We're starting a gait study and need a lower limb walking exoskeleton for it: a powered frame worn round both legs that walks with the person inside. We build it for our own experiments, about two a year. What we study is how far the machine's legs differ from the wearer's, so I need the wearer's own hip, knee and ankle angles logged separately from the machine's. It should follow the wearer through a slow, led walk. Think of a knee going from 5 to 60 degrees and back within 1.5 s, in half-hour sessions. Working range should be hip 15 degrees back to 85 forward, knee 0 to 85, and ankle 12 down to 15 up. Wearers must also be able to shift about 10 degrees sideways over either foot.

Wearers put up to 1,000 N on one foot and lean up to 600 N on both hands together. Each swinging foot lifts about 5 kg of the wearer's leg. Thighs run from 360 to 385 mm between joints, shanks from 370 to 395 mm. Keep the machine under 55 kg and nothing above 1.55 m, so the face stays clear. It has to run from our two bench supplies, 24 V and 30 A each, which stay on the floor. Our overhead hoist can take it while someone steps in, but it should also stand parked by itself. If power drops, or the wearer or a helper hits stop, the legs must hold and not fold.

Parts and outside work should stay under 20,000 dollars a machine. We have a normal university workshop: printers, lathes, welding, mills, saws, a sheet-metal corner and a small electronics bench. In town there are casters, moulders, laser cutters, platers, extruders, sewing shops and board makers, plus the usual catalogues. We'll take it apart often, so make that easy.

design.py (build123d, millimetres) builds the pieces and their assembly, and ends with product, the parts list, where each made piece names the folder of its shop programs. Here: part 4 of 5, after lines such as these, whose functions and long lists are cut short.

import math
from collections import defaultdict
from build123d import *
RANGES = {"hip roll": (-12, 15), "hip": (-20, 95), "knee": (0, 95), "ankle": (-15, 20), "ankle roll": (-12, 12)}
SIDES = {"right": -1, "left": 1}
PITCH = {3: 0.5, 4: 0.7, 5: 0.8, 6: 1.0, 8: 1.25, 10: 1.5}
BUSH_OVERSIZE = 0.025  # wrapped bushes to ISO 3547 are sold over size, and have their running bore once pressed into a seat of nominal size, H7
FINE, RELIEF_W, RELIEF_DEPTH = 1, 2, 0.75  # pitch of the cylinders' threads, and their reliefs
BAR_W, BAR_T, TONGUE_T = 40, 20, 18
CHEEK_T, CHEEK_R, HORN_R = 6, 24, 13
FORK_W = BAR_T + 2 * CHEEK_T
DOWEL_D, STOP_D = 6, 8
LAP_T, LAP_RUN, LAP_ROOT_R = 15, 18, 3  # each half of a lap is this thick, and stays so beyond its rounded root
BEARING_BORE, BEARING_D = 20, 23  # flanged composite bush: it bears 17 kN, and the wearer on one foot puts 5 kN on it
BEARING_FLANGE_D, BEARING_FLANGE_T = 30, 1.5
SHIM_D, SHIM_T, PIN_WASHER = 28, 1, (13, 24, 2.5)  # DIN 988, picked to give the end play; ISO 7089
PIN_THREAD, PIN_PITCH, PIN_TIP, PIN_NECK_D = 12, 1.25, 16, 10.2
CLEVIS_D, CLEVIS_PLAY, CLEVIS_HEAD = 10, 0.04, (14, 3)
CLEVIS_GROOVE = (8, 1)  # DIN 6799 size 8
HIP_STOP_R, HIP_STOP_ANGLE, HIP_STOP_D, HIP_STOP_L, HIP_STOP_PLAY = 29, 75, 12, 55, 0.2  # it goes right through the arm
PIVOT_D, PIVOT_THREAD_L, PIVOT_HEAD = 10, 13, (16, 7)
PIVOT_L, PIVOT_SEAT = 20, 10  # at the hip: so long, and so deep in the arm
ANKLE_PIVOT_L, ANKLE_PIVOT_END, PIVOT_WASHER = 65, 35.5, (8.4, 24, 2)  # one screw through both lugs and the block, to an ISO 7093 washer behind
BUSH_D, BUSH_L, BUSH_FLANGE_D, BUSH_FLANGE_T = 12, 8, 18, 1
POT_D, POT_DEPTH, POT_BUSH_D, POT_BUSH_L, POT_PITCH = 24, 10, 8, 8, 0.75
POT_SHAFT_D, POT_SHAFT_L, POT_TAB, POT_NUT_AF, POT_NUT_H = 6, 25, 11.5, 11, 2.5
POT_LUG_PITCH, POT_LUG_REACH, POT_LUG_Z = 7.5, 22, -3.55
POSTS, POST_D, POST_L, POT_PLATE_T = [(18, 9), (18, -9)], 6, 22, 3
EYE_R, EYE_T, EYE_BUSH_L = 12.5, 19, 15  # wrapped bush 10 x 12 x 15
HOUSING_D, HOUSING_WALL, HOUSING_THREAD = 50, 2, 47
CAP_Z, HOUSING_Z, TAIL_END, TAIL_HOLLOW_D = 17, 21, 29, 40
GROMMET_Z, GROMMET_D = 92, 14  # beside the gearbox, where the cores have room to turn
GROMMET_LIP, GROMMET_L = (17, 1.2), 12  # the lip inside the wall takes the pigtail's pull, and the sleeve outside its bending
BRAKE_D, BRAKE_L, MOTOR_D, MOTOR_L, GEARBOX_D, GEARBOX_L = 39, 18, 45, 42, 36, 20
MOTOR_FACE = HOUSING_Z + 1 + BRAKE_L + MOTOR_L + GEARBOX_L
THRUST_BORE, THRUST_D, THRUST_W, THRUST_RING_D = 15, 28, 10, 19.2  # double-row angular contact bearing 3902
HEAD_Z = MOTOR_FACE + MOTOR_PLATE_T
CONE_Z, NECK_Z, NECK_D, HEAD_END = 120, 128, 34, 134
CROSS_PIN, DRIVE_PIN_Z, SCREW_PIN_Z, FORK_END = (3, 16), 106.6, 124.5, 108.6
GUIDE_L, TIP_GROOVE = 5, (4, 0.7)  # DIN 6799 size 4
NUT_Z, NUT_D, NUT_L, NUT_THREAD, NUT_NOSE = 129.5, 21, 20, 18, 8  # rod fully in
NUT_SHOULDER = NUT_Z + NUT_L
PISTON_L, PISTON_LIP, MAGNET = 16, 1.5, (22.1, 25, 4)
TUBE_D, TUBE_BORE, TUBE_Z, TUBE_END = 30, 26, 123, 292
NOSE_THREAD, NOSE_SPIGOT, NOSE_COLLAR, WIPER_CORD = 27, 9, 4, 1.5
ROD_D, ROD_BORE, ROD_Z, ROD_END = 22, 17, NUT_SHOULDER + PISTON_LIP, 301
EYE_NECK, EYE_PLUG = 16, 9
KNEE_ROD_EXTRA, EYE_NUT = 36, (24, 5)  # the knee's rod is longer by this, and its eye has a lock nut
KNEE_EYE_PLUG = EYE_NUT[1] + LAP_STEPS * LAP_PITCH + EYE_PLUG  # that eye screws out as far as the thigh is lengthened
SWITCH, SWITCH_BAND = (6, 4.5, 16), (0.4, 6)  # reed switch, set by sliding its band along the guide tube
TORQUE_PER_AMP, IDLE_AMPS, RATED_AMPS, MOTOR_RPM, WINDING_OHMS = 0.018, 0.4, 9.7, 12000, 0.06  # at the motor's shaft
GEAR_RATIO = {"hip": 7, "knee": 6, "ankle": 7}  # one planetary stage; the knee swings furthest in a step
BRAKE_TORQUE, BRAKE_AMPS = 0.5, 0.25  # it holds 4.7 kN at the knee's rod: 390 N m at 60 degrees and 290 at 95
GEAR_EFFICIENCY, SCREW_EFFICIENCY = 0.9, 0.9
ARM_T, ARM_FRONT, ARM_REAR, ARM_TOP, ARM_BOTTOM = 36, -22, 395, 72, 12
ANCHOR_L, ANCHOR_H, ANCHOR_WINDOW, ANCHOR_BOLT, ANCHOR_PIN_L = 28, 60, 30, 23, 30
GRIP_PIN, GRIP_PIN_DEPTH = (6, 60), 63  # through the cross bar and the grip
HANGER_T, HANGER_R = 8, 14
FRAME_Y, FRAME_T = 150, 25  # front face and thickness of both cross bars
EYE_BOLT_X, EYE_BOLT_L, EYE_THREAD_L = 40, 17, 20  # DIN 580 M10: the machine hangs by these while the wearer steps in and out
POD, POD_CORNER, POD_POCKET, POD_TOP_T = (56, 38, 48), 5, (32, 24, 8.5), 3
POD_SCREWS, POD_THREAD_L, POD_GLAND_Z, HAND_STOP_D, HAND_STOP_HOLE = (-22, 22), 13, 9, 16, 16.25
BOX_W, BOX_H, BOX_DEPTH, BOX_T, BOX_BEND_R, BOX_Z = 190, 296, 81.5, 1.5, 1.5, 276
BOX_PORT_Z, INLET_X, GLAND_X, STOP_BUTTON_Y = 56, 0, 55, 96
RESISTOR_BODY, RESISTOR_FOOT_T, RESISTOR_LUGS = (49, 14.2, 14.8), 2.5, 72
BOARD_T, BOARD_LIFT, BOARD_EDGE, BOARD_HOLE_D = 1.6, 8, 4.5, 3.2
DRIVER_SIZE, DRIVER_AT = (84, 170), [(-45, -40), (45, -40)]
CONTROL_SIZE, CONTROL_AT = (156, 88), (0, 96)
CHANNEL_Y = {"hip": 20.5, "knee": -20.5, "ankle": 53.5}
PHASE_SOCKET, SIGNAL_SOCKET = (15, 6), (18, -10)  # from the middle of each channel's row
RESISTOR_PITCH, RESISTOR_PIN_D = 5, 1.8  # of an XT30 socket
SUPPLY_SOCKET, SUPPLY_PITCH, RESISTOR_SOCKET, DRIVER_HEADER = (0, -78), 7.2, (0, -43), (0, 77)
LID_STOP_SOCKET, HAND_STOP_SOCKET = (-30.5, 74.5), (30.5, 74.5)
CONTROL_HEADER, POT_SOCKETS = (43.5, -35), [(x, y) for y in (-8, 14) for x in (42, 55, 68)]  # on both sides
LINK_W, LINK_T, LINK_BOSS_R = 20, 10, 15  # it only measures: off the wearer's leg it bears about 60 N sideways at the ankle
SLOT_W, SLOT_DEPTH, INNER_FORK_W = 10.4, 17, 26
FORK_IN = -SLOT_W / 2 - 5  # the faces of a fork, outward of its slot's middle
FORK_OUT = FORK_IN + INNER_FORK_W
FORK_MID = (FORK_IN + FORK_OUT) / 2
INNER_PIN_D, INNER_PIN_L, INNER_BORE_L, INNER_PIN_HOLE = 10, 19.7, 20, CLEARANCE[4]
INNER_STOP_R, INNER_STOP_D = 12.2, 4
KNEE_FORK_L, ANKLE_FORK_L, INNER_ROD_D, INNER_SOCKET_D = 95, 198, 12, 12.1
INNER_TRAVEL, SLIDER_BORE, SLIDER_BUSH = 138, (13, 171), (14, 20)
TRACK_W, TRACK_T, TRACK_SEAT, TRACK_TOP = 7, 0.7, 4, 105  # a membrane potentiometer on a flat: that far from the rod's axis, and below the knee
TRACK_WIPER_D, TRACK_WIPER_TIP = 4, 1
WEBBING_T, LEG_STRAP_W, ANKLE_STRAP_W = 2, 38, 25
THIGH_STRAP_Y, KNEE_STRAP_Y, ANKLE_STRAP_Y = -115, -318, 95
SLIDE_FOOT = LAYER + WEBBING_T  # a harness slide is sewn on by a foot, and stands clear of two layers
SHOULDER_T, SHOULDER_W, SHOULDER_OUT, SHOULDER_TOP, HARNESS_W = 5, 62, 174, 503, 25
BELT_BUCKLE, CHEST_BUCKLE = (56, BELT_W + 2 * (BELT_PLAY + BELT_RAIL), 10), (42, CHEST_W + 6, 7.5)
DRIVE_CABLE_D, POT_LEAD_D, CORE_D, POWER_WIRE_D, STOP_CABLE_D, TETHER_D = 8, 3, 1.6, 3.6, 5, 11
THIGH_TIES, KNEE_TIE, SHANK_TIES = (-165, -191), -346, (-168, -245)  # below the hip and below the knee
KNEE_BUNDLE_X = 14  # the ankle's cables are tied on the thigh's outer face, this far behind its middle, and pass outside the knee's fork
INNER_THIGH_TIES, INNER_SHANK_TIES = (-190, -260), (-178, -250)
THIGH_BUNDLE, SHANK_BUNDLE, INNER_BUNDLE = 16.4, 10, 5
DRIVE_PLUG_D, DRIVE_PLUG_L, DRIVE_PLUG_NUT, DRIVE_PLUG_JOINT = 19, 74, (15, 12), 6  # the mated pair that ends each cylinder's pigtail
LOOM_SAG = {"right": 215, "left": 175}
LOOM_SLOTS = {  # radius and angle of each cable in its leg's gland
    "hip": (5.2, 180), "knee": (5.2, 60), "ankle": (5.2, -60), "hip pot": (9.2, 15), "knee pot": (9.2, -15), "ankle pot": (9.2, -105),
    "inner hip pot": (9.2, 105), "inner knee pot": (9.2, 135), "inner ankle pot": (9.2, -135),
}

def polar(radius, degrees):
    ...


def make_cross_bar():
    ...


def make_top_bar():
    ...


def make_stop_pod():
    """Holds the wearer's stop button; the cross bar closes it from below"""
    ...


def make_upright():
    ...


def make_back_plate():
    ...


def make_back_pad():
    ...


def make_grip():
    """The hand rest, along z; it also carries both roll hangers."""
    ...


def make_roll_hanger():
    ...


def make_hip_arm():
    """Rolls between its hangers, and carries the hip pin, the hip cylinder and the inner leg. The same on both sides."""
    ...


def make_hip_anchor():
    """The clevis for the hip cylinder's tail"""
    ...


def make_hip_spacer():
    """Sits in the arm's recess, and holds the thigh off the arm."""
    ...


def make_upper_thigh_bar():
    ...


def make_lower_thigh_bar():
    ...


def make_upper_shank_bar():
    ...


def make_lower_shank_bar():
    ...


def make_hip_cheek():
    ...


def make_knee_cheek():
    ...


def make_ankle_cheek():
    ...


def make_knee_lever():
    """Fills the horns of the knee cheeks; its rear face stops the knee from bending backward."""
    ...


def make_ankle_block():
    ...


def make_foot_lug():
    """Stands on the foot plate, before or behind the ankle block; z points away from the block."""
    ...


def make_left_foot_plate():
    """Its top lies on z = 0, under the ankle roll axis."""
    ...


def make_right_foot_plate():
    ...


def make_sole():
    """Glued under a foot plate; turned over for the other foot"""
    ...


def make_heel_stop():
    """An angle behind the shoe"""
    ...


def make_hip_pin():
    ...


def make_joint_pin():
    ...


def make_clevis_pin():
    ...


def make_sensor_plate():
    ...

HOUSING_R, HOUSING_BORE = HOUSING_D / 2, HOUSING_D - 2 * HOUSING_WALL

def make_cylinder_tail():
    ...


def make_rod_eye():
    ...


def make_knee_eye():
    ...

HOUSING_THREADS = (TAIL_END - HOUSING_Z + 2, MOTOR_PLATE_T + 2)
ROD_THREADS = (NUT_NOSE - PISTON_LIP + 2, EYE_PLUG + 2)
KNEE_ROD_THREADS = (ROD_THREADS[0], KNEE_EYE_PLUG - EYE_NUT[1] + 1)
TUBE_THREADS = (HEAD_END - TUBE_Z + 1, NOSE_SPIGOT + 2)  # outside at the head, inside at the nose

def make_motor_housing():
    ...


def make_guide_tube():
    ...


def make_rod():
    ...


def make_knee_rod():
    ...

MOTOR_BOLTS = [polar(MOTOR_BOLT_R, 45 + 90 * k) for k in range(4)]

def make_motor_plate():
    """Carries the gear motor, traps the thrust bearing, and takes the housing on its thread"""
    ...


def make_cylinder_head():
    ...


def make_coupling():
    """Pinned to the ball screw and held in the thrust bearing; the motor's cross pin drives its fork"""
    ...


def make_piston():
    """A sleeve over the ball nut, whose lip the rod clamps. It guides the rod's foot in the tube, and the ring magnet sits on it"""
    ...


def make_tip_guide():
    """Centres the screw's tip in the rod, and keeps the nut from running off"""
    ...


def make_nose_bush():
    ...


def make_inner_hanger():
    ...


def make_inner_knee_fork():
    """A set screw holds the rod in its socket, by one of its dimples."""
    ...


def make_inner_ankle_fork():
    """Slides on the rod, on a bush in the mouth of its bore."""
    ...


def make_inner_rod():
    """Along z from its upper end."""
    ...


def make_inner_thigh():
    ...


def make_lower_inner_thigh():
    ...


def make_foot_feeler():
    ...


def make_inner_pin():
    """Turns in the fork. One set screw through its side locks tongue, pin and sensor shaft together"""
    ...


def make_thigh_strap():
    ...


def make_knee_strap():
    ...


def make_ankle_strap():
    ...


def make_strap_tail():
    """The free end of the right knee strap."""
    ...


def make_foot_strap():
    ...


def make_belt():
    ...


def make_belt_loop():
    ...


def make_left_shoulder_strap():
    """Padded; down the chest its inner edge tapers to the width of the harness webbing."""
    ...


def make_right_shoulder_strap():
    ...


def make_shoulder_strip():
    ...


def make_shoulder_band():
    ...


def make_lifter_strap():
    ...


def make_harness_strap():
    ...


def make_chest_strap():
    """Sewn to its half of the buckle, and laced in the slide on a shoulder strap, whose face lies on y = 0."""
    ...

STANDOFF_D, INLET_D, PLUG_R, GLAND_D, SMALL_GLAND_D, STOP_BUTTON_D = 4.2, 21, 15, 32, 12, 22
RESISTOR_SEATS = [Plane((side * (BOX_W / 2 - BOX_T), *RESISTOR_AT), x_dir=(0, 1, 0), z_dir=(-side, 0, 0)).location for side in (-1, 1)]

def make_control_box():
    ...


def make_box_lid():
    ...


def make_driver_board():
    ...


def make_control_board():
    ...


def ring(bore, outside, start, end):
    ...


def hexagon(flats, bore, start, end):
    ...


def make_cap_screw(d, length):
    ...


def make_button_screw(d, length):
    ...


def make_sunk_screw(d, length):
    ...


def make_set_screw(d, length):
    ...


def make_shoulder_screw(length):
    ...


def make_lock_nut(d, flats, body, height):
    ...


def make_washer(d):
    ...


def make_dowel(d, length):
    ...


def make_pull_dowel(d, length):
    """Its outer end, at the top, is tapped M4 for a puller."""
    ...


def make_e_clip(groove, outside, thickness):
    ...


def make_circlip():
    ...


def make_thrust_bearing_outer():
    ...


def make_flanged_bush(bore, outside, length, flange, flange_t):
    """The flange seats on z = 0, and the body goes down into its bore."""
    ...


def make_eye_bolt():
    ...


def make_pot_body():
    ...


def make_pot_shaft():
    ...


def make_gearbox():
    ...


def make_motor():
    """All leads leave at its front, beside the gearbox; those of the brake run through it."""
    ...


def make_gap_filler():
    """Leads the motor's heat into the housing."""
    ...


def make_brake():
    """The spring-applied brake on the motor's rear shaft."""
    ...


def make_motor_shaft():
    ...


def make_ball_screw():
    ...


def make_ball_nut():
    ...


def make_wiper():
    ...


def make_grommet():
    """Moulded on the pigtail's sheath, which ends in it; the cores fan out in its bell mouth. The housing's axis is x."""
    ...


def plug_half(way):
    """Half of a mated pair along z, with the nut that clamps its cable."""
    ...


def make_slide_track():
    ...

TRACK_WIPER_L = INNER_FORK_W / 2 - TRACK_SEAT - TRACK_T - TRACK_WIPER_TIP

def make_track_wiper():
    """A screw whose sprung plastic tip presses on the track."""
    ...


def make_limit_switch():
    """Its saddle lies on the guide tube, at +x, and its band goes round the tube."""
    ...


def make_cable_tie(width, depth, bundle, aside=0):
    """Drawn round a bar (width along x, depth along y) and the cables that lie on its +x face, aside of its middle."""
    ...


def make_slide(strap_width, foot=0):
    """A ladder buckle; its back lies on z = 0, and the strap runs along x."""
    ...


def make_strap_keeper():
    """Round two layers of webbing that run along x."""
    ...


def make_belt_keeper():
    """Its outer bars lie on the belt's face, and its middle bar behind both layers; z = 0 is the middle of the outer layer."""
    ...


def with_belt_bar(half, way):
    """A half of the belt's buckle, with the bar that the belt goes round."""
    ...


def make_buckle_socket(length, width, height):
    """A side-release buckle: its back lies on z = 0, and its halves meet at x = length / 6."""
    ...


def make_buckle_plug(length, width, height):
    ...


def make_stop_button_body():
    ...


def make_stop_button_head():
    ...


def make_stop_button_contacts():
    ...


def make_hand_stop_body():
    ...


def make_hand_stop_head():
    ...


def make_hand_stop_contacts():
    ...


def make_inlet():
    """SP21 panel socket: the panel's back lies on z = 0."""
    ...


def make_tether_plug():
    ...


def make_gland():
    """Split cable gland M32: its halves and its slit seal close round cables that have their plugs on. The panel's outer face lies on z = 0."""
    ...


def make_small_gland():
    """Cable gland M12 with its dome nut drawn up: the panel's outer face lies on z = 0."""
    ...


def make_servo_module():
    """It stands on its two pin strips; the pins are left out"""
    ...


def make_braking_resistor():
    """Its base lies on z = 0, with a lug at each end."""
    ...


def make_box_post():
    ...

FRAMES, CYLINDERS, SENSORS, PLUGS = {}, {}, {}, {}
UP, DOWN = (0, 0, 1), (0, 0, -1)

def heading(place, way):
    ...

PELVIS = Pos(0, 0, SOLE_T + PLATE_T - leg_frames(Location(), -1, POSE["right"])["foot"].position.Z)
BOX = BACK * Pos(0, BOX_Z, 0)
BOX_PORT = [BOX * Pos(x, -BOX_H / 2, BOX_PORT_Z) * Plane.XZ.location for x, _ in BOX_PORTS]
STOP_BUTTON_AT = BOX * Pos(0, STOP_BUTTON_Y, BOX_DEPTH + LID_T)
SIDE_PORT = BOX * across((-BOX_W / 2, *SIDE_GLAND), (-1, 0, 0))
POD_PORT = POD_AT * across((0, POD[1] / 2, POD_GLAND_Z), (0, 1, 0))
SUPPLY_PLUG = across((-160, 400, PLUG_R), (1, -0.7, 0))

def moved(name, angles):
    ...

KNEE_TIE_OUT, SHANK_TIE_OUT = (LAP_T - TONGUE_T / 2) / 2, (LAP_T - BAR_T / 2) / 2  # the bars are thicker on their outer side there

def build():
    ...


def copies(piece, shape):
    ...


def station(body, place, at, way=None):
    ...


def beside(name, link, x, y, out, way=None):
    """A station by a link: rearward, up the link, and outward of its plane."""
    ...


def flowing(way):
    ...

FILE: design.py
def in_bundle(way, normal, slot):
    """One cable's stations in a bundle; its slot counts along the normal, and across it."""
    stations = []
    for body, at, along in flowing(way):
        u = (normal - along * normal.dot(along)).normalized()
        stations.append((body, at + u * slot[0] + along.cross(u) * slot[1], along))
    return stations


def cable(d, colour, way):
    return {"d": d, "finish": f"{colour} plastic", "through": [[body, [round(v, 2) for v in at], [round(v, 4) for v in along]] for body, at, along in flowing(way)]}


DOWNWARD, UPWARD = (0, -1, 0), (0, 1, 0)
THIGH_SLOTS = {"knee": (-4, 4.1), "ankle": (-4, -4.1), "hip pot": (1.8, 3.2), "knee pot": (1.2, 0), "ankle pot": (1.8, -3.2)}
SHANK_LOOP = {"right": (112, 198), "left": (136, 262)}  # outward of the shank, and below the knee
SHANK_SLOTS = {"ankle": (0.6, -1.2), "ankle pot": (2.8, 4.2)}
BOX_LEVELS = {"knee": 42, "hip": 51, "ankle": 60}  # each drive cable crosses the box at its own height


def channel_socket(name, joint, socket):
    return -SIDES[name] * DRIVER_AT[1][0] + socket[0], DRIVER_AT[1][1] + CHANNEL_Y[joint] + socket[1]


def from_socket(x, y, top, bend=24):
    """Up from a socket on a board, and off toward the glands."""
    return [station("pelvis", BOX, (x, y, BOARD_LIFT + BOARD_T), UP), station("pelvis", BOX, (x, y, top - bend), UP), station("pelvis", BOX, (x, y - bend, top), DOWNWARD)]


def loom(name, lead):
    """From a socket in the control box, through the leg's gland, and down behind the wearer's hip."""
    side, (radius, angle) = SIDES[name], LOOM_SLOTS[lead]
    gland_y, slot = FRAME_Y + BOX_PORT_Z, polar(radius, -side * angle)
    trunk = [
        station("pelvis", PELVIS, (side * GLAND_X, gland_y, BOX_Z - BOX_H / 2 + 20), DOWN), station("pelvis", PELVIS, (side * GLAND_X, gland_y, 70), DOWN),
        station("pelvis", PELVIS, (side * 66, 206, -20)), station("pelvis", PELVIS, (side * 105, 226, -125)), station("pelvis", PELVIS, (side * 170, 195, -LOOM_SAG[name]), (side * 0.7, -0.7, 0)),
    ]
    outside = in_bundle(trunk, Vector(side * 0.7, 0.7, 0), (slot.X, slot.Y))
    if lead in CHANNEL_Y:
        (x, y), top = channel_socket(name, lead, PHASE_SOCKET), BOX_LEVELS[lead]
        rise = []
    else:
        k = [pot for pot in LOOM_SLOTS if pot not in CHANNEL_Y].index(lead)
        x, y, top = -side * POT_SOCKETS[k][0], CONTROL_AT[1] + POT_SOCKETS[k][1], 68 + 3.5 * (k // 3)
        rise = [station("pelvis", BOX, (x, -40, top), DOWNWARD)]
    return from_socket(x, y, top) + rise + outside


def down_the_thigh(name, lead, knee_tie):
    side, x, (u, v) = SIDES[name], BAR_W / 2 + THIGH_BUNDLE / 2, THIGH_SLOTS[lead]
    trunk = [beside(name, "thigh", 112, -122, -42), beside(name, "thigh", 58, -116, -14), *(beside(name, "thigh", x, y, 0, DOWNWARD) for y in THIGH_TIES)]
    if knee_tie:
        trunk += [beside(name, "thigh", 42, -278, 30, DOWNWARD), beside(name, "thigh", KNEE_BUNDLE_X, KNEE_TIE, LAP_T, DOWNWARD)]
    across_leg = Vector(heading(FRAMES[name]["thigh"], (0, 0, -side)))
    return loom(name, lead) + in_bundle(trunk, across_leg, (v, side * u))


def down_the_shank(name, lead):
    """Past the knee's axis, and in an open loop to the front of the shank."""
    side, x, (u, v), (reach, drop) = SIDES[name], -(BAR_W + SHANK_BUNDLE) / 2, SHANK_SLOTS[lead], SHANK_LOOP[name]
    trunk = [
        beside(name, "thigh", 30, -398, 42), beside(name, "shank", 18, -0.45 * drop, 0.7 * reach), beside(name, "shank", 4, 33 - drop, reach, DOWNWARD),
        beside(name, "shank", -8, -drop, reach - 31, (-0.3, 0, -1)), beside(name, "shank", -18, -168, 50, UPWARD), beside(name, "shank", x, -143, 25, (0, 0, -1)),
        beside(name, "shank", x, SHANK_TIES[0], 0, DOWNWARD),
    ]
    rearward = Vector(heading(FRAMES[name]["shank"], (1, 0, 0)))
    return down_the_thigh(name, lead, True) + in_bundle(trunk, rearward, (u, side * v))


def down_the_inner_thigh(name, lead, x):
    out = (LINK_T + POT_LEAD_D) / 2 + 0.2
    return loom(name, lead) + [
        beside(name, "hip arm", 95, -128, x - 62), beside(name, "inner thigh", x + 20, -62, 14), beside(name, "inner thigh", x - 7, -120, 11),
        *(beside(name, "inner thigh", x, y, out, DOWNWARD) for y in INNER_THIGH_TIES), beside(name, "inner thigh", x - 8, KNEE_STRAP_Y, 13),
    ]


def drive_cable(label, to_plug, from_plug, bend):
    """The loom's cable to its socket; the cylinder's pigtail, whose last bend wears a black sleeve; its cores; and the leads of both limit switches."""
    body, outlet, switches, reeds = (CYLINDERS[label][key] for key in ("body", "outlet", "switches", "reeds"))
    mouths = [station(*PLUGS[label], (0, 0, way * (DRIVE_PLUG_L / 2 - depth)), UP) for way in (-1, 1) for depth in (0, DRIVE_PLUG_NUT[1])]
    grommet = [station(body, outlet, (HOUSING_R + x, 0, GROMMET_Z), (-1, 0, 0)) for x in (GROMMET_L, 2)]
    pigtail, white = flowing(mouths[:1:-1] + from_plug + [station(body, outlet, (x, y, GROMMET_Z + z)) for x, y, z in bend] + grommet), len(from_plug) + 2
    laid = [cable(DRIVE_CABLE_D, "white", to_plug + mouths[:2]), cable(DRIVE_CABLE_D, "white", pigtail[:white + 1]), cable(DRIVE_CABLE_D, "black", pigtail[white:])]

    r = (GEARBOX_D + HOUSING_BORE) / 4
    for way, colour in ((1, "red"), (-1, "yellow")):
        stations = [((HOUSING_R + 2, way * 1.5, GROMMET_Z), (-1, 0, 0)), (polar(r, way * 30) + (0, 0, GROMMET_Z), polar(1, way * 120)), (polar(r, way * 75) + (0, 0, MOTOR_FACE - GEARBOX_L), DOWN)]
        laid.append(cable(2.2, colour, [station(body, outlet, *at) for at in stations]))

    for z, aside, colour in zip(reeds, (-1, 1), ("red", "black")):
        r, y = TUBE_D / 2 + 2, aside * 0.9
        down = [station(body, switches, (r, 0, z - SWITCH[2] / 2), DOWN)]
        if aside > 0:
            down.append(station(body, switches, (r + 5, y, reeds[0] + 4), DOWN))
        down.append(station(body, switches, (HOUSING_R + 2.5, y, CONE_Z - 2), DOWN))
        into, middle = station(body, outlet, (HOUSING_R + GROMMET_L + 2, y, GROMMET_Z + DRIVE_CABLE_D / 2), DOWN), (outlet * Pos(0, 0, MOTOR_FACE + 6)).position
        down.append((body, middle + ((down[-1][1] + into[1]) / 2 - middle).normalized() * (HOUSING_R + 7), None))
        laid.append(cable(CORE_D, colour, down + [into]))  # it joins the pigtail under a sleeve
    return laid


def pot_lead(label, way, end=(0, -POT_LUG_REACH - 18, POT_LUG_Z), arrives=UPWARD):
    """A white three-core lead, whose cores go to the lugs in red sleeves."""
    body, pot = SENSORS[label]
    fork = station(body, pot, end, arrives)
    cores = [cable(CORE_D + 0.8, "red", [fork, station(body, pot, (k * POT_LUG_PITCH, 1 - POT_LUG_REACH, POT_LUG_Z), UPWARD)]) for k in (-1, 0, 1)]
    return [cable(POT_LEAD_D, "white", way + [fork]), *cores]


def leg_cables(name):
    side, right = SIDES[name], name == "right"

    def by(link, *points):
        return [beside(name, link, *at) for at in points]

    def knee_loop(link, y, reach):
        """The right knee's lead hangs outboard, and the left one behind the leg."""
        hang = polar(reach, 90 if right else -5)
        return beside(name, link, hang.X, y, 46 + hang.Y)

    off_the_thigh = by("thigh", (36, -232, 14), (33, -238, 38))
    coil = [] if right else [beside(name, "hip arm", 78 + 2 * k, -190 + polar(19, 90 * k).Y, -48 - polar(19, 90 * k).X) for k in range(1, 9)]
    # A loop under the inner knee, and a bow: they draw tight as the shank slides out.
    hang, turn = polar(1, 135 if right else 0), [(25 - polar(25, 45 * k).X, polar(25, 45 * k).Y) for k in range(9)]
    slack = [beside(name, "inner shank", hang.X * reach - 22 + k * right, -70 - drop, hang.Y * reach + (25 if right else 30 + k / 2)) for k, (reach, drop) in enumerate(turn)]
    slack += by("inner shank", (-8, -98, 34), (2, -132, 44))
    under_pot = station(*SENSORS[f"{name} inner knee"], (0, -POT_LUG_REACH - 18, POT_LUG_Z), DOWNWARD)
    past_plug = beside(name, "shank", -(BAR_W + POT_LEAD_D) / 2, SHANK_TIES[1], SHANK_TIE_OUT + DRIVE_PLUG_D / 2 - 1, DOWNWARD)
    return [
        *drive_cable(f"{name} hip", loom(name, "hip")[:-2] + [station("pelvis", PELVIS, (side * 125, 192, -82)), beside(name, "hip arm", 150, -35, -72)],
                     by("hip arm", (296, -12, -44)), [(62, side * 32, -26), (74, side * 8, -8)]),
        *drive_cable(f"{name} knee", down_the_thigh(name, "knee", False), by("thigh", (24, -352, -17), (-8, -384, -44)), [(72, side * 6, -76), (76, 0, -26)]),
        *drive_cable(f"{name} ankle", down_the_shank(name, "ankle"), by("shank", (-22, -322, -18), (22, -348, -35)), [(34, side * 34, -50), (68, side * 16, -34), (66, side * 3, -8)]),
        *pot_lead(f"{name} hip", down_the_thigh(name, "hip pot", False) + off_the_thigh + by("thigh", (20, -212, 52), (5, -130, 50))),
        *pot_lead(f"{name} knee", down_the_thigh(name, "knee pot", False) + off_the_thigh + by("thigh", (24, -212, 55)) + [
            knee_loop("thigh", -188, 28), knee_loop("thigh", -215, 58), knee_loop("thigh", -340, 92), knee_loop("thigh", -430, 82), knee_loop("shank", -46, 42),
        ], (0, -37, -11) if right else (-10, -37, POT_LUG_Z), (0, 1, 1.2) if right else (1.2, 1, 0)),
        *pot_lead(f"{name} ankle", down_the_shank(name, "ankle pot") + [past_plug] + by("shank", (-36, -320, 12), (-36, -385, 20), (-30, -425, 28), (-14, -439, 38))),
        *pot_lead(f"{name} inner hip", loom(name, "inner hip pot") + by("hip arm", (112, -172, -62)) + coil + by("hip arm", (50, -186, -64))),
        *pot_lead(f"{name} inner knee", down_the_inner_thigh(name, "inner knee pot", 1.6) + by("inner shank", (-23, -5, 38), (-15, -42, 48), (-7, -55, 35))),
        cable(POT_LEAD_D, "white", [under_pot, *by("inner shank", (12, -64, 26), (15, -92, 6)), beside(name, "inner shank", 0, -TRACK_TOP - 4, FORK_MID - TRACK_SEAT - TRACK_T, (0, -1, 1))]),
        *pot_lead(f"{name} inner ankle", down_the_inner_thigh(name, "inner ankle pot", -1.6) + by("inner shank", (-25, -5, 32)) + slack + [
            *(beside(name, "inner slider", 0, y, FORK_OUT + INNER_BUNDLE / 2, DOWNWARD) for y in INNER_SHANK_TIES), *by("inner slider", (-18, -282, 34), (-48, -335, 32), (-54, -358, 25)),
        ]),
    ]


STOP_CABLE_FORK = station("pelvis", SIDE_PORT, (0, 0, -14), DOWN)


def box_wiring(name):
    """Supply wires, braking resistor, both stop buttons, the signal cores of the drive cables, and the ribbon of one leg's driver board."""
    way, top = -SIDES[name], BOARD_LIFT + BOARD_T
    driver, wires = BOX * Pos(way * DRIVER_AT[1][0], DRIVER_AT[1][1], top), []

    def into(socket, aside, height):
        return [station("pelvis", driver, (socket[0] + aside, socket[1], z), DOWN) for z in (height, 0)]

    for pole, colour in ((-1, "red"), (1, "black")):
        cup = station("pelvis", BOX, (way * 3.9, 15 - BOX_H / 2, BOX_PORT_Z + pole * 3.9), UPWARD)
        over = station("pelvis", BOX, (way * 22, 36 - BOX_H / 2, BOX_PORT_Z - 10 + pole * 2.5), (way, 0, -0.5))
        wires.append(cable(POWER_WIRE_D, colour, [cup, over, *into(SUPPLY_SOCKET, pole * SUPPLY_PITCH / 2, 14)]))
        seat_at, lug = BOX * RESISTOR_SEATS[way > 0], pole * RESISTOR_LUGS / 2
        leaves = [station("pelvis", seat_at, (lug, 0, RESISTOR_BODY[2] / 2), UP), station("pelvis", driver, (way * 17, RESISTOR_SOCKET[1] + 0.6 * lug, 34), (-way, -pole, -0.8))]
        wires.append(cable(CORE_D + 0.8, colour, leaves + into(RESISTOR_SOCKET, pole * RESISTOR_PITCH / 2, 12)))
        contact = station("pelvis", STOP_BUTTON_AT, (way * 5, -19, -33 + pole * 7), DOWNWARD)
        wires.append(cable(CORE_D, "yellow", [contact, *into(LID_STOP_SOCKET, pole * 1.25, 10)]))
        wires.append(cable(CORE_D, "yellow", [STOP_CABLE_FORK, *into(HAND_STOP_SOCKET, pole * 1.25, 14)]))
    for joint, level in BOX_LEVELS.items():
        branch = from_socket(*channel_socket(name, joint, SIGNAL_SOCKET), level - DRIVE_CABLE_D / 2, 14)
        body, at, along = loom(name, joint)[3]  # the signal cores part from the power cores at the gland
        wires.append(cable(4, "white", branch + [(body, at + along * run, along) for run in (0, 40)]))
    ends = [driver * Pos(*DRIVER_HEADER), BOX * Pos(CONTROL_AT[0] + way * CONTROL_HEADER[0], CONTROL_AT[1] + CONTROL_HEADER[1], top)]
    ribbon = [station("pelvis", ends[0], (0, 0, z), UP) for z in (0, 10)] + [station("pelvis", ends[0], (0, 12, 20), UPWARD)] + [station("pelvis", ends[1], (0, 0, z), DOWN) for z in (10, 0)]
    return wires + [cable(1, "grey", ribbon)]


def hand_stop_cable():
    """Four cores, from the wearer's button into the box."""
    return cable(STOP_CABLE_D, "white", [
        *(station("pelvis", POD_PORT, (0, 0, z), UP) for z in (-POD[1] / 2, 26)), station("pelvis", PELVIS, (190, 240, 190), (-0.5, 0, 1)),
        station("pelvis", SIDE_PORT, (0, 0, 26), DOWN), STOP_CABLE_FORK,
    ])


def tether():
    plug, floor = BOX_PORT[0] * Pos(0, 0, -BOX_T), TETHER_D / 2 + 0.5
    hanging = [(20, 235, 780), (138, 490, 490), (226, 665, 190), (278, 650, 32)]
    lying = [((290, 520, floor), (0, -1, 0)), ((240, 240, floor), (-0.7, -1, 0)), ((125, 185, floor), (-1, 0.3, 0))]
    return cable(TETHER_D, "white", [
        station("pelvis", plug, (0, 0, 20), UP), station("pelvis", plug, (0, 0, 80), UP), *(station("pelvis", Location(), at) for at in hanging),
        *(station("pelvis", Location(), *at) for at in lying), station("pelvis", SUPPLY_PLUG, (0, 0, 70), DOWN), station("pelvis", SUPPLY_PLUG, (0, 0, 20), DOWN),
    ])


def cables():
    return [tether(), hand_stop_cable(), *(laid for name in SIDES for laid in leg_cables(name) + box_wiring(name))]


# ================================================================ materials and units as sold
ALU = ("aluminium 6061-T6", "aluminium")
STAINLESS_BAR, STAINLESS = ("stainless steel 303", "stainless steel"), ("stainless steel 304", "stainless steel")
STEEL, BRONZE, SHEET = ("alloy steel 42CrMo4", "blackened steel"), ("phosphor bronze", "bronze"), ("steel DC01", "light grey paint")
# The steel is bought quenched and tempered; the fabric is nylon webbing, and padded nylon at the shoulders
ACETAL, RUBBER, FOAM = ("acetal (POM)", "light grey plastic"), ("rubber", "black rubber"), ("foam", "black foam")
PLATED_STEEL, ACRYLIC = ("alloy steel 42CrMo4", "nickel"), ("acrylic", "clear")
WEBBING, OLIVE_WEBBING, BOARD = ("fabric", "black fabric"), ("fabric", "#6c7a50 fabric"), ("FR4", "green plastic")
BUSH_STRIP = "mild steel strip with sintered bronze and PTFE lining"
POT = "position potentiometer, 24 mm body, 10k linear, 5 V, 6 mm shaft, bush M8 x 0.75 with nut"
THRUST_BEARING = "double-row angular contact ball bearing 3902-2RS, 15 x 28 x 10"
GEAR_MOTOR, KNEE_GEAR_MOTOR = (
    f"brushless servo motor {MOTOR_D} x {MOTOR_L}, 24 V, {RATED_AMPS} A, {WINDING_OHMS} ohm, with Hall sensors, thermal switches of 50 C on its case and 120 C in its winding, "
    f"spring-applied twin-disc brake {BRAKE_TORQUE} N m and planetary gearbox {GEARBOX_D} mm, {ratio}:1, "
    f"{MOTOR_RPM / ratio:.0f} rpm, {TORQUE_PER_AMP * (RATED_AMPS - IDLE_AMPS) * ratio * GEAR_EFFICIENCY:.2f} N m"
    for ratio in (GEAR_RATIO["hip"], GEAR_RATIO["knee"])
)
DRIVE_PLUG = "keyed locking hybrid cable plug and socket, 19 across, 3 contacts of 15 A (30 A peak) and 12 of 2 A, with cable clamps for 8 mm"
BALL_SCREW = "ball screw and nut 10 x 4, thread 155 long, 4.5 kN dynamic, 5.5 kN static, ends machined to order, nut 21 x 20 with M18 x 1 nose"
STOP_BUTTON = "latching mushroom-head emergency stop switch for a 22 mm hole, 2 NC, 24 V, 3 A"
HAND_STOP = "latching mushroom-head emergency stop switch for a 16 mm hole, head 30, 2 NC, 24 V, 1 A"
INLET = "locking panel socket SP21-4 with nut, 4 poles of 30 A"
GLAND = "split cable gland M32 x 1.5 with slit multi-hole seal, 3 x 8 and 6 x 3, nylon"
CABLE_TIE = "nylon cable tie, 3.6 wide, 200 long, tail cut off"


def made(folder, stock, **more):
    return {"folder": folder, "material": stock[0], "finish": stock[1], **more}


def standard(name):
    return {"bought": name}


def unit(name, material, finish, grams, *threads):
    return {"bought": name, "material": material, "finish": finish, "grams": grams, **({"threads": list(threads)} if threads else {})}


def gear_motor(name):
    """The four pieces of one gear motor."""
    return (
        unit(name, "steel and zinc", "steel", 110, *[thread(False, 3, PITCH[3], 0, -7, at) for at in MOTOR_BOLTS]), unit(name, "zinc steel", "grey zinc steel", 365),
        unit(name, "steel", "blackened steel", 125), unit(name, "steel C45", "steel", 8),
    )


def hardened_dowel(d, length):
    return unit(f"hardened dowel pin ISO 8734, {d} x {length}", "hardened bearing steel", "steel", round(0.00616 * d * d * length, 1))


def thread(male, d, pitch, start, end, at=Vector()):
    return {"male": male, "d": d, "pitch": pitch, "from": [at.X, at.Y, start], "to": [at.X, at.Y, end]}


def fine_thread(male, d, start, end):
    return thread(male, d, FINE, start, end)


def tube_threads(d, start, end, lengths):
    return [fine_thread(False, d, start, start + lengths[0]), fine_thread(False, d, end - lengths[1], end)]


def posture(seconds, **legs):
    move = {}
    for name, values in legs.items():
        move |= moved(name, dict(zip(RANGES, values)))
    return {"move": move, "seconds": seconds}


if __name__ == "__main__":
    build()
    assembly = Compound(children=[
        *copies("Cross bar", make_cross_bar()),  # Cross bar
        *copies("Top bar", make_top_bar()),  # Top bar
        *copies("Stop pod", make_stop_pod()),  # Stop pod
        *copies("Upright", make_upright()),  # Upright
        *copies("Back plate", make_back_plate()),  # Back plate
        *copies("Roll hanger", make_roll_hanger()),  # Roll hanger
        *copies("Hip arm", make_hip_arm()),  # Hip arm
        *copies("Hip anchor", make_hip_anchor()),  # Hip anchor
        *copies("Upper thigh bar", make_upper_thigh_bar()),  # Upper thigh bar
        *copies("Lower thigh bar", make_lower_thigh_bar()),  # Lower thigh bar
        *copies("Upper shank bar", make_upper_shank_bar()),  # Upper shank bar
        *copies("Lower shank bar", make_lower_shank_bar()),  # Lower shank bar
        *copies("Hip cheek", make_hip_cheek()),  # Hip cheek
        *copies("Knee cheek", make_knee_cheek()),  # Knee cheek
        *copies("Ankle cheek", make_ankle_cheek()),  # Ankle cheek
        *copies("Knee lever", make_knee_lever()),  # Knee lever
        *copies("Ankle block", make_ankle_block()),  # Ankle block
        *copies("Foot lug", make_foot_lug()),  # Foot lug
        *copies("Sensor plate", make_sensor_plate()),  # Sensor plate
        *copies("Inner thigh", make_inner_thigh()),  # Inner thigh
        *copies("Lower inner thigh", make_lower_inner_thigh()),  # Lower inner thigh
        *copies("Foot feeler", make_foot_feeler()),  # Foot feeler
        *copies("Inner hanger", make_inner_hanger()),  # Inner hanger
        *copies("Inner knee fork", make_inner_knee_fork()),  # Inner knee fork
        *copies("Inner ankle fork", make_inner_ankle_fork()),  # Inner ankle fork
        *copies("Left foot plate", make_left_foot_plate()),  # Left foot plate
        *copies("Right foot plate", make_right_foot_plate()),  # Right foot plate
        *copies("Heel stop", make_heel_stop()),  # Heel stop
        *copies("Grip", make_grip()),  # Grip
        *copies("Hip spacer", make_hip_spacer()),  # Hip spacer
        *copies("Inner rod", make_inner_rod()),  # Inner rod
        *copies("Clevis pin", make_clevis_pin()),  # Clevis pin
        *copies("Hip pin", make_hip_pin()),  # Hip pin
        *copies("Joint pin", make_joint_pin()),  # Joint pin
        *copies("Coupling", make_coupling()),  # Coupling
        *copies("Inner pin", make_inner_pin()),  # Inner pin
        *copies("Piston", make_piston()),  # Piston

        *copies("Cylinder tail", make_cylinder_tail()),  # Cylinder tail
        *copies("Motor housing", make_motor_housing()),  # Motor housing
        *copies("Motor plate", make_motor_plate()),  # Motor plate
        *copies("Cylinder head", make_cylinder_head()),  # Cylinder head
        *copies("Guide tube", make_guide_tube()),  # Guide tube
        *copies("Nose bush", make_nose_bush()),  # Nose bush
        *copies("Rod", make_rod()),  # Rod
        *copies("Knee rod", make_knee_rod()),  # Knee rod
        *copies("Rod eye", make_rod_eye()),  # Rod eye
        *copies("Knee eye", make_knee_eye()),  # Knee eye
        *copies("Tip guide", make_tip_guide()),  # Tip guide
        *copies("Sole", make_sole()),  # Sole
        *copies("Back pad", make_back_pad()),  # Back pad
        *copies("Belt", make_belt()),  # Belt
        *copies("Belt loop", make_belt_loop()),  # Belt loop
        *copies("Thigh strap", make_thigh_strap()),  # Thigh strap
        *copies("Knee strap", make_knee_strap()),  # Knee strap
        *copies("Strap tail", make_strap_tail()),  # Strap tail
        *copies("Ankle strap", make_ankle_strap()),  # Ankle strap
        *copies("Foot strap", make_foot_strap()),  # Foot strap
        *copies("Left shoulder strap", make_left_shoulder_strap()),  # Left shoulder strap
        *copies("Right shoulder strap", make_right_shoulder_strap()),  # Right shoulder strap
        *copies("Shoulder strip", make_shoulder_strip()),  # Shoulder strip
        *copies("Shoulder band", make_shoulder_band()),  # Shoulder band
        *copies("Harness strap", make_harness_strap()),  # Harness strap
        *copies("Lifter strap", make_lifter_strap()),  # Lifter strap
        *copies("Chest strap", make_chest_strap()),  # Chest strap
        *copies("Control box", make_control_box()),  # Control box
        *copies("Box lid", make_box_lid()),  # Box lid
        *copies("Driver board", make_driver_board()),  # Driver board
        *copies("Control board", make_control_board()),  # Control board
        *copies("Back plate screw", make_button_screw(6, 25)),  # Back plate screw
        *copies("Upright screw", make_cap_screw(8, 45)),  # Upright screw
        *copies("Grip set screw", make_set_screw(8, 10)),  # Grip set screw
        *copies("Grip screw", make_button_screw(8, 20)),  # Grip screw
        *copies("Hanger screw", make_cap_screw(6, 50)),  # Hanger screw
        *copies("Anchor screw", make_cap_screw(6, 90)),  # Anchor screw
        *copies("Cheek screw", make_cap_screw(6, 40)),  # Cheek screw
        *copies("Lap screw", make_cap_screw(6, 40)),  # Lap screw
        *copies("Inner lap screw", make_button_screw(4, 16)),  # Inner lap screw
        *copies("Shoe screw", make_cap_screw(5, 6)),  # Shoe screw
        *copies("Lug screw", make_sunk_screw(5, 16)),  # Lug screw
        *copies("Sensor screw", make_cap_screw(3, 30)),  # Sensor screw
        *copies("Motor screw", make_cap_screw(3, 10)),  # Motor screw
        *copies("Head screw", make_cap_screw(3, 16)),  # Head screw
        *copies("Lock screw", make_button_screw(3, 5)),  # Lock screw
        *copies("Pod screw", make_cap_screw(4, 60)),  # Pod screw
        *copies("Resistor screw", make_button_screw(3, 8)),  # Resistor screw
        *copies("Box screw", make_sunk_screw(4, 16)),  # Box screw
        *copies("Lid screw", make_button_screw(4, 12)),  # Lid screw
        *copies("Board screw", make_button_screw(3, 6)),  # Board screw
        *copies("Strap screw", make_button_screw(4, 8)),  # Strap screw
        *copies("Harness screw", make_button_screw(5, 12)),  # Harness screw
        *copies("Shaft set screw", make_set_screw(3, 6)),  # Shaft set screw
        *copies("Inner set screw", make_set_screw(4, 10)),  # Inner set screw
        *copies("Rod set screw", make_set_screw(5, 8)),  # Rod set screw
        *copies("Guide screw", make_set_screw(5, 8)),  # Guide screw
        *copies("Ankle set screw", make_set_screw(5, 10)),  # Ankle set screw
        *copies("Pin set screw", make_set_screw(6, 10)),  # Pin set screw
        *copies("Eye bolt", make_eye_bolt()),  # Eye bolt
        *copies("Lock nut", make_lock_nut(6, 10, 5.2, 7)),  # Lock nut
        *copies("Pin nut", make_lock_nut(PIN_THREAD, 18, 10.8, 14.4)),  # Pin nut
        *copies("Pivot nut", make_lock_nut(8, 13, 6.8, 9.2)),  # Pivot nut
        *copies("Resistor nut", hexagon(5.5, 3, 0, 2.4)),  # Resistor nut
        *copies("Eye nut", hexagon(EYE_NUT[0], NUT_THREAD, 0, EYE_NUT[1])),  # Eye nut
        *copies("Pin washer", ring(*PIN_WASHER[:2], 0, PIN_WASHER[2])),  # Pin washer
        *copies("Pivot washer", ring(*PIVOT_WASHER[:2], 0, PIVOT_WASHER[2])),  # Pivot washer
        *copies("Strap washer", make_washer(4)),  # Strap washer
        *copies("Harness washer", make_washer(5)),  # Harness washer
        *copies("Grip pin", make_pull_dowel(*GRIP_PIN)),  # Grip pin
        *copies("Cheek dowel", make_dowel(DOWEL_D, FORK_W)),  # Cheek dowel
        *copies("Stop pin", make_dowel(STOP_D, FORK_W)),  # Stop pin
        *copies("Hip stop", make_dowel(HIP_STOP_D, HIP_STOP_L)),  # Hip stop
        *copies("Grip dowel", make_dowel(4, 2 * HANGER_T)),  # Grip dowel
        *copies("Inner stop", make_dowel(INNER_STOP_D, INNER_FORK_W)),  # Inner stop
        *copies("Cross pin", make_dowel(*CROSS_PIN)),  # Cross pin
        *copies("Clevis clip", make_e_clip(CLEVIS_GROOVE[0], 16, CLEVIS_GROOVE[1])),  # Clevis clip
        *copies("Tip clip", make_e_clip(TIP_GROOVE[0], 9, TIP_GROOVE[1])),  # Tip clip
        *copies("Circlip", make_circlip()),  # Circlip
        *copies("Roll pivot", make_shoulder_screw(PIVOT_L)),  # Roll pivot
        *copies("Ankle pivot", make_shoulder_screw(ANKLE_PIVOT_L)),  # Ankle pivot
        *copies("Anchor pin", make_shoulder_screw(ANCHOR_PIN_L)),  # Anchor pin
        *copies("Roll bush", make_flanged_bush(PIVOT_D, BUSH_D + BUSH_OVERSIZE, BUSH_L, BUSH_FLANGE_D, BUSH_FLANGE_T)),  # Roll bush
        *copies("Eye bush", ring(CLEVIS_D, BUSH_D + BUSH_OVERSIZE, -EYE_BUSH_L / 2, EYE_BUSH_L / 2)),  # Eye bush
        *copies("Joint bush", make_flanged_bush(BEARING_BORE, BEARING_D + BUSH_OVERSIZE, CHEEK_T, BEARING_FLANGE_D, BEARING_FLANGE_T)),  # Joint bush
        *copies("Slider bush", ring(INNER_ROD_D + 0.04, SLIDER_BUSH[0] + BUSH_OVERSIZE, -SLIDER_BUSH[1], 0)),  # Slider bush
        *copies("Thrust bearing outer", make_thrust_bearing_outer()),  # Thrust bearing outer
        *copies("Thrust bearing inner", ring(THRUST_BORE, THRUST_RING_D, 0, THRUST_W)),  # Thrust bearing inner
        *copies("Shim", ring(BEARING_BORE, SHIM_D, 0, SHIM_T)),  # Shim
        *copies("Sensor post", ring(3.2, POST_D, 0, POST_L)),  # Sensor post
        *copies("Pot body", make_pot_body()),  # Pot body
        *copies("Pot shaft", make_pot_shaft()),  # Pot shaft
        *copies("Pot nut", hexagon(POT_NUT_AF, POT_BUSH_D, 0, POT_NUT_H)),  # Pot nut
        *copies("Slide track", make_slide_track()),  # Slide track
        *copies("Track wiper", make_track_wiper()),  # Track wiper
        *copies("Gearbox", make_gearbox()),  # Gearbox
        *copies("Motor", make_motor()),  # Motor
        *copies("Brake", make_brake()),  # Brake
        *copies("Motor shaft", make_motor_shaft()),  # Motor shaft
        *copies("Knee gearbox", make_gearbox()),  # Knee gearbox
        *copies("Knee motor", make_motor()),  # Knee motor
        *copies("Knee brake", make_brake()),  # Knee brake
        *copies("Knee motor shaft", make_motor_shaft()),  # Knee motor shaft
        *copies("Gap filler", make_gap_filler()),  # Gap filler
        *copies("Ball screw", make_ball_screw()),  # Ball screw
        *copies("Ball nut", make_ball_nut()),  # Ball nut
        *copies("Magnet", ring(*MAGNET[:2], 0, MAGNET[2])),  # Magnet
        *copies("Wiper", make_wiper()),  # Wiper
        *copies("Grommet", make_grommet()),  # Grommet
        *copies("Drive socket", plug_half(-1)),  # Drive socket
        *copies("Drive plug", plug_half(1)),  # Drive plug
        *copies("Limit switch", make_limit_switch()),  # Limit switch
        *copies("Board standoff", ring(3, STANDOFF_D, 0, BOARD_LIFT)),  # Board standoff
        *copies("Box post", make_box_post()),  # Box post
        *copies("Stop button body", make_stop_button_body()),  # Stop button body
        *copies("Stop button head", make_stop_button_head()),  # Stop button head
        *copies("Stop button nut", ring(STOP_BUTTON_D, 29, 0, 6)),  # Stop button nut
        *copies("Stop button contacts", make_stop_button_contacts()),  # Stop button contacts
        *copies("Hand stop body", make_hand_stop_body()),  # Hand stop body
        *copies("Hand stop head", make_hand_stop_head()),  # Hand stop head
        *copies("Hand stop nut", ring(HAND_STOP_D, 20, 0, 4)),  # Hand stop nut
        *copies("Hand stop contacts", make_hand_stop_contacts()),  # Hand stop contacts
        *copies("Braking resistor", make_braking_resistor()),  # Braking resistor
        *copies("Servo module", make_servo_module()),  # Servo module
        *copies("Inlet", make_inlet()),  # Inlet
        *copies("Inlet nut", hexagon(26, INLET_D, 0, 4)),  # Inlet nut
        *copies("Tether plug", make_tether_plug()),  # Tether plug
        *copies("Gland", make_gland()),  # Gland
        *copies("Gland nut", hexagon(41, GLAND_D, 0, 7)),  # Gland nut
        *copies("Small gland", make_small_gland()),  # Small gland
        *copies("Small gland nut", hexagon(17, SMALL_GLAND_D, 0, 5)),  # Small gland nut
        *copies("Leg slide", make_slide(LEG_STRAP_W)),  # Leg slide
        *copies("Narrow slide", make_slide(ANKLE_STRAP_W)),  # Narrow slide
        *copies("Harness slide", make_slide(HARNESS_W, SLIDE_FOOT)),  # Harness slide
        *copies("Strap keeper", make_strap_keeper()),  # Strap keeper
        *copies("Belt keeper", make_belt_keeper()),  # Belt keeper
        *copies("Belt buckle socket", with_belt_bar(make_buckle_socket(*BELT_BUCKLE), -1)),  # Belt buckle socket
        *copies("Belt buckle plug", with_belt_bar(make_buckle_plug(*BELT_BUCKLE), 1)),  # Belt buckle plug
        *copies("Chest buckle socket", make_buckle_socket(*CHEST_BUCKLE)),  # Chest buckle socket
        *copies("Chest buckle plug", make_buckle_plug(*CHEST_BUCKLE)),  # Chest buckle plug
        *copies("Thigh tie", make_cable_tie(BAR_W, BAR_T, THIGH_BUNDLE)),  # Thigh tie
        *copies("Knee tie", make_cable_tie(TONGUE_T / 2 + LAP_T, BAR_W, SHANK_BUNDLE, KNEE_BUNDLE_X)),  # Knee tie
        *copies("Lap tie", make_cable_tie(BAR_W, 2 * LAP_T, SHANK_BUNDLE)),  # Lap tie
        *copies("Shank tie", make_cable_tie(BAR_W, BAR_T / 2 + LAP_T, DRIVE_PLUG_D)),  # Shank tie
        *copies("Plug tie", make_cable_tie(BAR_W, 2 * LAP_T, DRIVE_PLUG_D)),  # Plug tie
        *copies("Arm tie", make_cable_tie(ARM_TOP - ARM_BOTTOM, ARM_T, DRIVE_PLUG_D)),  # Arm tie
        *copies("Inner thigh tie", make_cable_tie(LINK_T, LINK_W, INNER_BUNDLE)),  # Inner thigh tie
        *copies("Inner shank tie", make_cable_tie(INNER_FORK_W, INNER_FORK_W, INNER_BUNDLE)),  # Inner shank tie
    ])

    pieces = {
        "Cross bar": made("cross_bar", ALU),
        "Top bar": made("top_bar", ALU),
        "Stop pod": made("stop_pod", ALU),
        "Upright": made("upright", ALU),
        "Back plate": made("back_plate", ALU),
        "Roll hanger": made("roll_hanger", ALU),
        "Hip arm": made("hip_arm", ALU),
        "Hip anchor": made("hip_anchor", ALU),
        "Upper thigh bar": made("upper_thigh_bar", ALU),
        "Lower thigh bar": made("lower_thigh_bar", ALU),
        "Upper shank bar": made("upper_shank_bar", ALU),
        "Lower shank bar": made("lower_shank_bar", ALU),
        "Hip cheek": made("hip_cheek", ALU),
        "Knee cheek": made("knee_cheek", ALU),
        "Ankle cheek": made("ankle_cheek", ALU),
        "Knee lever": made("knee_lever", ALU),
        "Ankle block": made("ankle_block", ALU),
        "Foot lug": made("foot_lug", ALU),
        "Sensor plate": made("sensor_plate", ALU),
        "Inner thigh": made("inner_thigh", ALU),
        "Lower inner thigh": made("lower_inner_thigh", ALU),
        "Foot feeler": made("foot_feeler", ALU),
        "Inner hanger": made("inner_hanger", ALU, threads=[thread(False, POT_BUSH_D, POT_PITCH, FORK_IN + INNER_BORE_L, FORK_OUT)]),
        "Inner knee fork": made("inner_knee_fork", ALU, threads=[thread(False, POT_BUSH_D, POT_PITCH, FORK_IN + INNER_BORE_L, FORK_OUT)]),
        "Inner ankle fork": made("inner_ankle_fork", ALU, threads=[thread(False, POT_BUSH_D, POT_PITCH, FORK_IN + INNER_BORE_L, FORK_OUT)]),
        "Left foot plate": made("left_foot_plate", STAINLESS),
        "Right foot plate": made("right_foot_plate", STAINLESS),
        "Heel stop": made("heel_stop", STAINLESS),
        "Grip": made("grip", PLATED_STEEL),
        "Hip spacer": made("hip_spacer", STAINLESS_BAR),
        "Inner rod": made("inner_rod", STAINLESS_BAR),
        "Clevis pin": made("clevis_pin", STAINLESS_BAR),
        "Hip pin": made("hip_pin", STEEL),
        "Joint pin": made("joint_pin", STEEL),
        "Coupling": made("coupling", STEEL),
        "Inner pin": made("inner_pin", BRONZE),
        "Piston": made("piston", BRONZE),
        "Cylinder tail": made("cylinder_tail", ALU, threads=[fine_thread(True, HOUSING_THREAD, HOUSING_Z + RELIEF_W, TAIL_END)]),
        "Motor housing": made("motor_housing", ALU, threads=tube_threads(HOUSING_THREAD, HOUSING_Z, HEAD_Z, HOUSING_THREADS)),
        "Motor plate": made("motor_plate", ALU, threads=[fine_thread(True, HOUSING_THREAD, MOTOR_FACE, HEAD_Z)]),
        "Cylinder head": made("cylinder_head", ALU, threads=[fine_thread(False, TUBE_D, TUBE_Z + RELIEF_W, HEAD_END)]),
        "Guide tube": made("guide_tube", STAINLESS, threads=[fine_thread(True, TUBE_D, TUBE_Z, TUBE_Z + TUBE_THREADS[0]), fine_thread(False, NOSE_THREAD, TUBE_END - TUBE_THREADS[1], TUBE_END)]),
        "Nose bush": made("nose_bush", ACETAL, threads=[fine_thread(True, NOSE_THREAD, TUBE_END - NOSE_SPIGOT, TUBE_END - RELIEF_W)]),
        "Rod": made("rod", STAINLESS, threads=tube_threads(NUT_THREAD, ROD_Z, ROD_END, ROD_THREADS)),
        "Knee rod": made("knee_rod", STAINLESS, threads=tube_threads(NUT_THREAD, ROD_Z, ROD_END + KNEE_ROD_EXTRA, KNEE_ROD_THREADS)),
        "Rod eye": made("rod_eye", ALU, threads=[fine_thread(True, NUT_THREAD, EYE_NECK + RELIEF_W, EYE_NECK + EYE_PLUG)]),
        "Knee eye": made("knee_eye", ALU, threads=[fine_thread(True, NUT_THREAD, EYE_NECK + RELIEF_W, EYE_NECK + KNEE_EYE_PLUG)]),
        "Tip guide": made("tip_guide", ACETAL),
        "Sole": made("sole", RUBBER),
        "Back pad": made("back_pad", FOAM),
        "Belt": made("belt", OLIVE_WEBBING),
        "Belt loop": made("belt_loop", OLIVE_WEBBING),
        "Thigh strap": made("thigh_strap", WEBBING),
        "Knee strap": made("knee_strap", WEBBING),
        "Strap tail": made("strap_tail", WEBBING),
        "Ankle strap": made("ankle_strap", WEBBING),
        "Foot strap": made("foot_strap", WEBBING),
        "Left shoulder strap": made("left_shoulder_strap", WEBBING),
        "Right shoulder strap": made("right_shoulder_strap", WEBBING),
        "Shoulder strip": made("shoulder_strip", WEBBING),
        "Shoulder band": made("shoulder_band", WEBBING),
        "Harness strap": made("harness_strap", WEBBING),
        "Lifter strap": made("lifter_strap", WEBBING),
        "Chest strap": made("chest_strap", WEBBING),
        "Control box": made("control_box", SHEET),
        "Box lid": made("box_lid", ACRYLIC),
        "Driver board": made("driver_board", BOARD),
        "Control board": made("control_board", BOARD),
        "Back plate screw": standard("ISO7380 M6x25"),
        "Upright screw": standard("ISO4762 M8x45"),
        "Grip set screw": standard("ISO4026 M8x10"),
        "Grip screw": standard("ISO7380 M8x20"),
        "Hanger screw": standard("ISO4762 M6x50"),
        "Anchor screw": standard("ISO4762 M6x90"),
        "Cheek screw": standard("ISO4762 M6x40"),
        "Lap screw": standard("ISO4762 M6x40"),
        "Inner lap screw": standard("ISO7380 M4x16"),
        "Shoe screw": standard("ISO4762 M5x6"),
        "Lug screw": standard("ISO10642 M5x16"),
        "Sensor screw": standard("ISO4762 M3x30"),
        "Motor screw": standard("ISO4762 M3x10"),
        "Head screw": standard("ISO4762 M3x16"),
        "Lock screw": standard("ISO7380 M3x5"),
        "Pod screw": standard("ISO4762 M4x60"),
        "Resistor screw": standard("ISO7380 M3x8"),
        "Box screw": standard("ISO10642 M4x16"),
        "Lid screw": standard("ISO7380 M4x12"),
        "Board screw": standard("ISO7380 M3x6"),
        "Strap screw": standard("ISO7380 M4x8"),
        "Harness screw": standard("ISO7380 M5x12"),
        "Shaft set screw": standard("ISO4026 M3x6"),
        "Inner set screw": standard("ISO4026 M4x10"),
        "Rod set screw": standard("ISO4026 M5x8"),
        "Guide screw": unit("hexagon socket set screw M5 x 8 with nylon tip", "alloy steel", "blackened steel", 0.8, thread(True, 5, PITCH[5], 0, -8)),
        "Ankle set screw": standard("ISO4026 M5x10"),
        "Pin set screw": standard("ISO4026 M6x10"),
        "Eye bolt": unit("eye bolt DIN580 M10, 230 kg, steel C15E, zinc-plated", "forged steel C15E", "zinc steel", 93, thread(True, 10, PITCH[10], 0, -EYE_BOLT_L)),
        "Lock nut": standard("ISO7040 M6"),
        "Pin nut": standard("ISO10511 M12x1.25"),
        "Pivot nut": standard("ISO7040 M8"),
        "Resistor nut": standard("ISO4032 M3"),
        "Eye nut": unit("thin hexagon nut M18 x 1, 24 across flats, 5 high", "stainless steel", "stainless steel", 10, fine_thread(False, NUT_THREAD, 0, EYE_NUT[1])),
        "Pin washer": standard("ISO7089 M12"),
        "Pivot washer": unit("large plain washer ISO 7093, 8.4 x 24 x 2", "steel", "zinc steel", 6.2),
        "Strap washer": unit("large plain washer ISO 7093, 4.3 x 12 x 1", "steel", "blackened steel", 0.8),
        "Harness washer": unit("large plain washer ISO 7093, 5.3 x 15 x 1.2", "steel", "blackened steel", 1.5),
        "Grip pin": unit("hardened pull dowel pin ISO 8735, 6 x 60", "hardened bearing steel", "steel", 12.7),
        "Cheek dowel": standard("ISO2338 6x32"),
        "Stop pin": hardened_dowel(STOP_D, FORK_W),
        "Hip stop": hardened_dowel(HIP_STOP_D, HIP_STOP_L),
        "Grip dowel": hardened_dowel(4, 2 * HANGER_T),
        "Inner stop": hardened_dowel(INNER_STOP_D, INNER_FORK_W),
        "Cross pin": hardened_dowel(*CROSS_PIN),
        "Clevis clip": standard("DIN6799 8"),
        "Tip clip": standard("DIN6799 4"),
        "Circlip": unit("shaft circlip DIN 471 15 x 1, groove 14.3 x 1.1", "spring steel", "blackened spring steel", 0.7),
        "Roll pivot": unit(f"shoulder screw 10 x {PIVOT_L}, M8, ISO 7379, 12.9", "alloy steel 12.9", "steel", 26.7, thread(True, 8, PITCH[8], -2.8, -PIVOT_THREAD_L)),
        "Ankle pivot": unit(f"shoulder screw 10 x {ANKLE_PIVOT_L}, M8, ISO 7379, 12.9", "alloy steel 12.9", "steel", 54.5, thread(True, 8, PITCH[8], -2.8, -PIVOT_THREAD_L)),
        "Anchor pin": unit(f"shoulder screw 10 x {ANCHOR_PIN_L}, M8, ISO 7379, 12.9", "alloy steel 12.9", "steel", 33, thread(True, 8, PITCH[8], -2.8, -PIVOT_THREAD_L)),
        "Roll bush": unit("flanged composite bush 10 x 12 x 9, flange 18", BUSH_STRIP, "tin-plated steel", 3.4),
        "Eye bush": unit("dry plain bearing DU 1015, bore 10, outside 12, 15 long", BUSH_STRIP, "tin-plated steel", 3.9),
        "Joint bush": unit("flanged composite bush 20 x 23 x 7.5, flange 30", BUSH_STRIP, "tin-plated steel", 9.2),
        "Slider bush": unit("dry plain bearing DU 1220, bore 12, outside 14, 20 long", BUSH_STRIP, "tin-plated steel", 6.2),
        "Thrust bearing outer": unit(THRUST_BEARING, "bearing steel", "steel", 16),
        "Thrust bearing inner": unit(THRUST_BEARING, "bearing steel", "steel", 8),
        "Shim": unit("shim ring DIN 988 20 x 28 x 1", "steel", "steel", 2.4),
        "Sensor post": unit("aluminium spacer, plain bore, M3 x 22", "aluminium", "aluminium", 1.2),
        "Pot body": unit(POT, "zinc steel", "dark grey zinc steel", 20, thread(True, POT_BUSH_D, POT_PITCH, 0, POT_BUSH_L)),
        "Pot shaft": unit(POT, "aluminium", "aluminium", 2.2),
        "Pot nut": unit(POT, "nickel brass", "nickel", 1.5, thread(False, POT_BUSH_D, POT_PITCH, 0, POT_NUT_H)),
        "Slide track": unit("self-adhesive membrane potentiometer, 10k linear, 5 V, 7 wide, 150 travel, with tail", "PET", "black plastic", 1.5),
        "Track wiper": unit("sprung wiper M4 with acetal tip for a membrane potentiometer, 2 N", "stainless steel", "stainless steel", 0.5, thread(True, TRACK_WIPER_D, PITCH[4], 0, -TRACK_WIPER_L)),
        **dict(zip(("Gearbox", "Motor", "Brake", "Motor shaft"), gear_motor(GEAR_MOTOR))),
        **dict(zip(("Knee gearbox", "Knee motor", "Knee brake", "Knee motor shaft"), gear_motor(KNEE_GEAR_MOTOR))),
        "Ball screw": unit(BALL_SCREW, "bearing steel", "bright steel", 90),
        "Ball nut": unit(BALL_SCREW, "bearing steel", "grey steel", 50, fine_thread(True, NUT_THREAD, NUT_SHOULDER, NUT_SHOULDER + NUT_NOSE)),
        "Gap filler": unit("two-part thermally conductive silicone gap filler, 2 W/m K", "silicone", "grey rubber", 7),
        "Magnet": unit("piston ring magnet 25 x 22.1 x 4, bonded neodymium, 0.65 T, magnetised along its axis", "bonded neodymium", "black plastic", 2.6),
        "Wiper": standard("ORING 22x1.5"),
        "Grommet": unit("strain-relief grommet with bend sleeve, moulded on an 8 mm cable, for a 14 mm hole in a 2 mm wall", "TPE", "black rubber", 2),
        "Drive socket": unit(DRIVE_PLUG, "pa6", "light grey plastic", 22),
        "Drive plug": unit(DRIVE_PLUG, "pa6", "light grey plastic", 16),
        "Limit switch": unit("reed limit switch, normally closed, opens at 3.5 mT, with clamp band for a 30 mm cylinder, 24 V, 0.1 A, with lead", "pa6", "light grey plastic", 4),
        "Board standoff": standard("STANDOFF M3x8"),
        "Box post": unit("brass pillar M4 x 80, 7 across flats, tapped at both ends", "brass", "brass", 26, thread(False, 4, PITCH[4], 0, 10), thread(False, 4, PITCH[4], 80, 70)),
        "Stop button body": unit(STOP_BUTTON, "pa6", "yellow plastic", 14, thread(True, STOP_BUTTON_D, 1.5, -13, -0.5)),
        "Stop button head": unit(STOP_BUTTON, "pa6", "red plastic", 14),
        "Stop button nut": unit(STOP_BUTTON, "pa6", "grey plastic", 4, thread(False, STOP_BUTTON_D, 1.5, 0, 6)),
        "Stop button contacts": unit(STOP_BUTTON, "pa6", "grey plastic", 28),
        "Hand stop body": unit(HAND_STOP, "pa6", "yellow plastic", 5, fine_thread(True, HAND_STOP_D, -9.5, -0.5)),
        "Hand stop head": unit(HAND_STOP, "pa6", "red plastic", 6),
        "Hand stop nut": unit(HAND_STOP, "pa6", "grey plastic", 1.5, fine_thread(False, HAND_STOP_D, 0, 4)),
        "Hand stop contacts": unit(HAND_STOP, "pa6", "grey plastic", 5),
        "Braking resistor": unit("wirewound power resistor in aluminium housing, 2.2 ohm, 50 W, with thermal fuse 150 C, 16 A", "aluminium", "aluminium", 30),
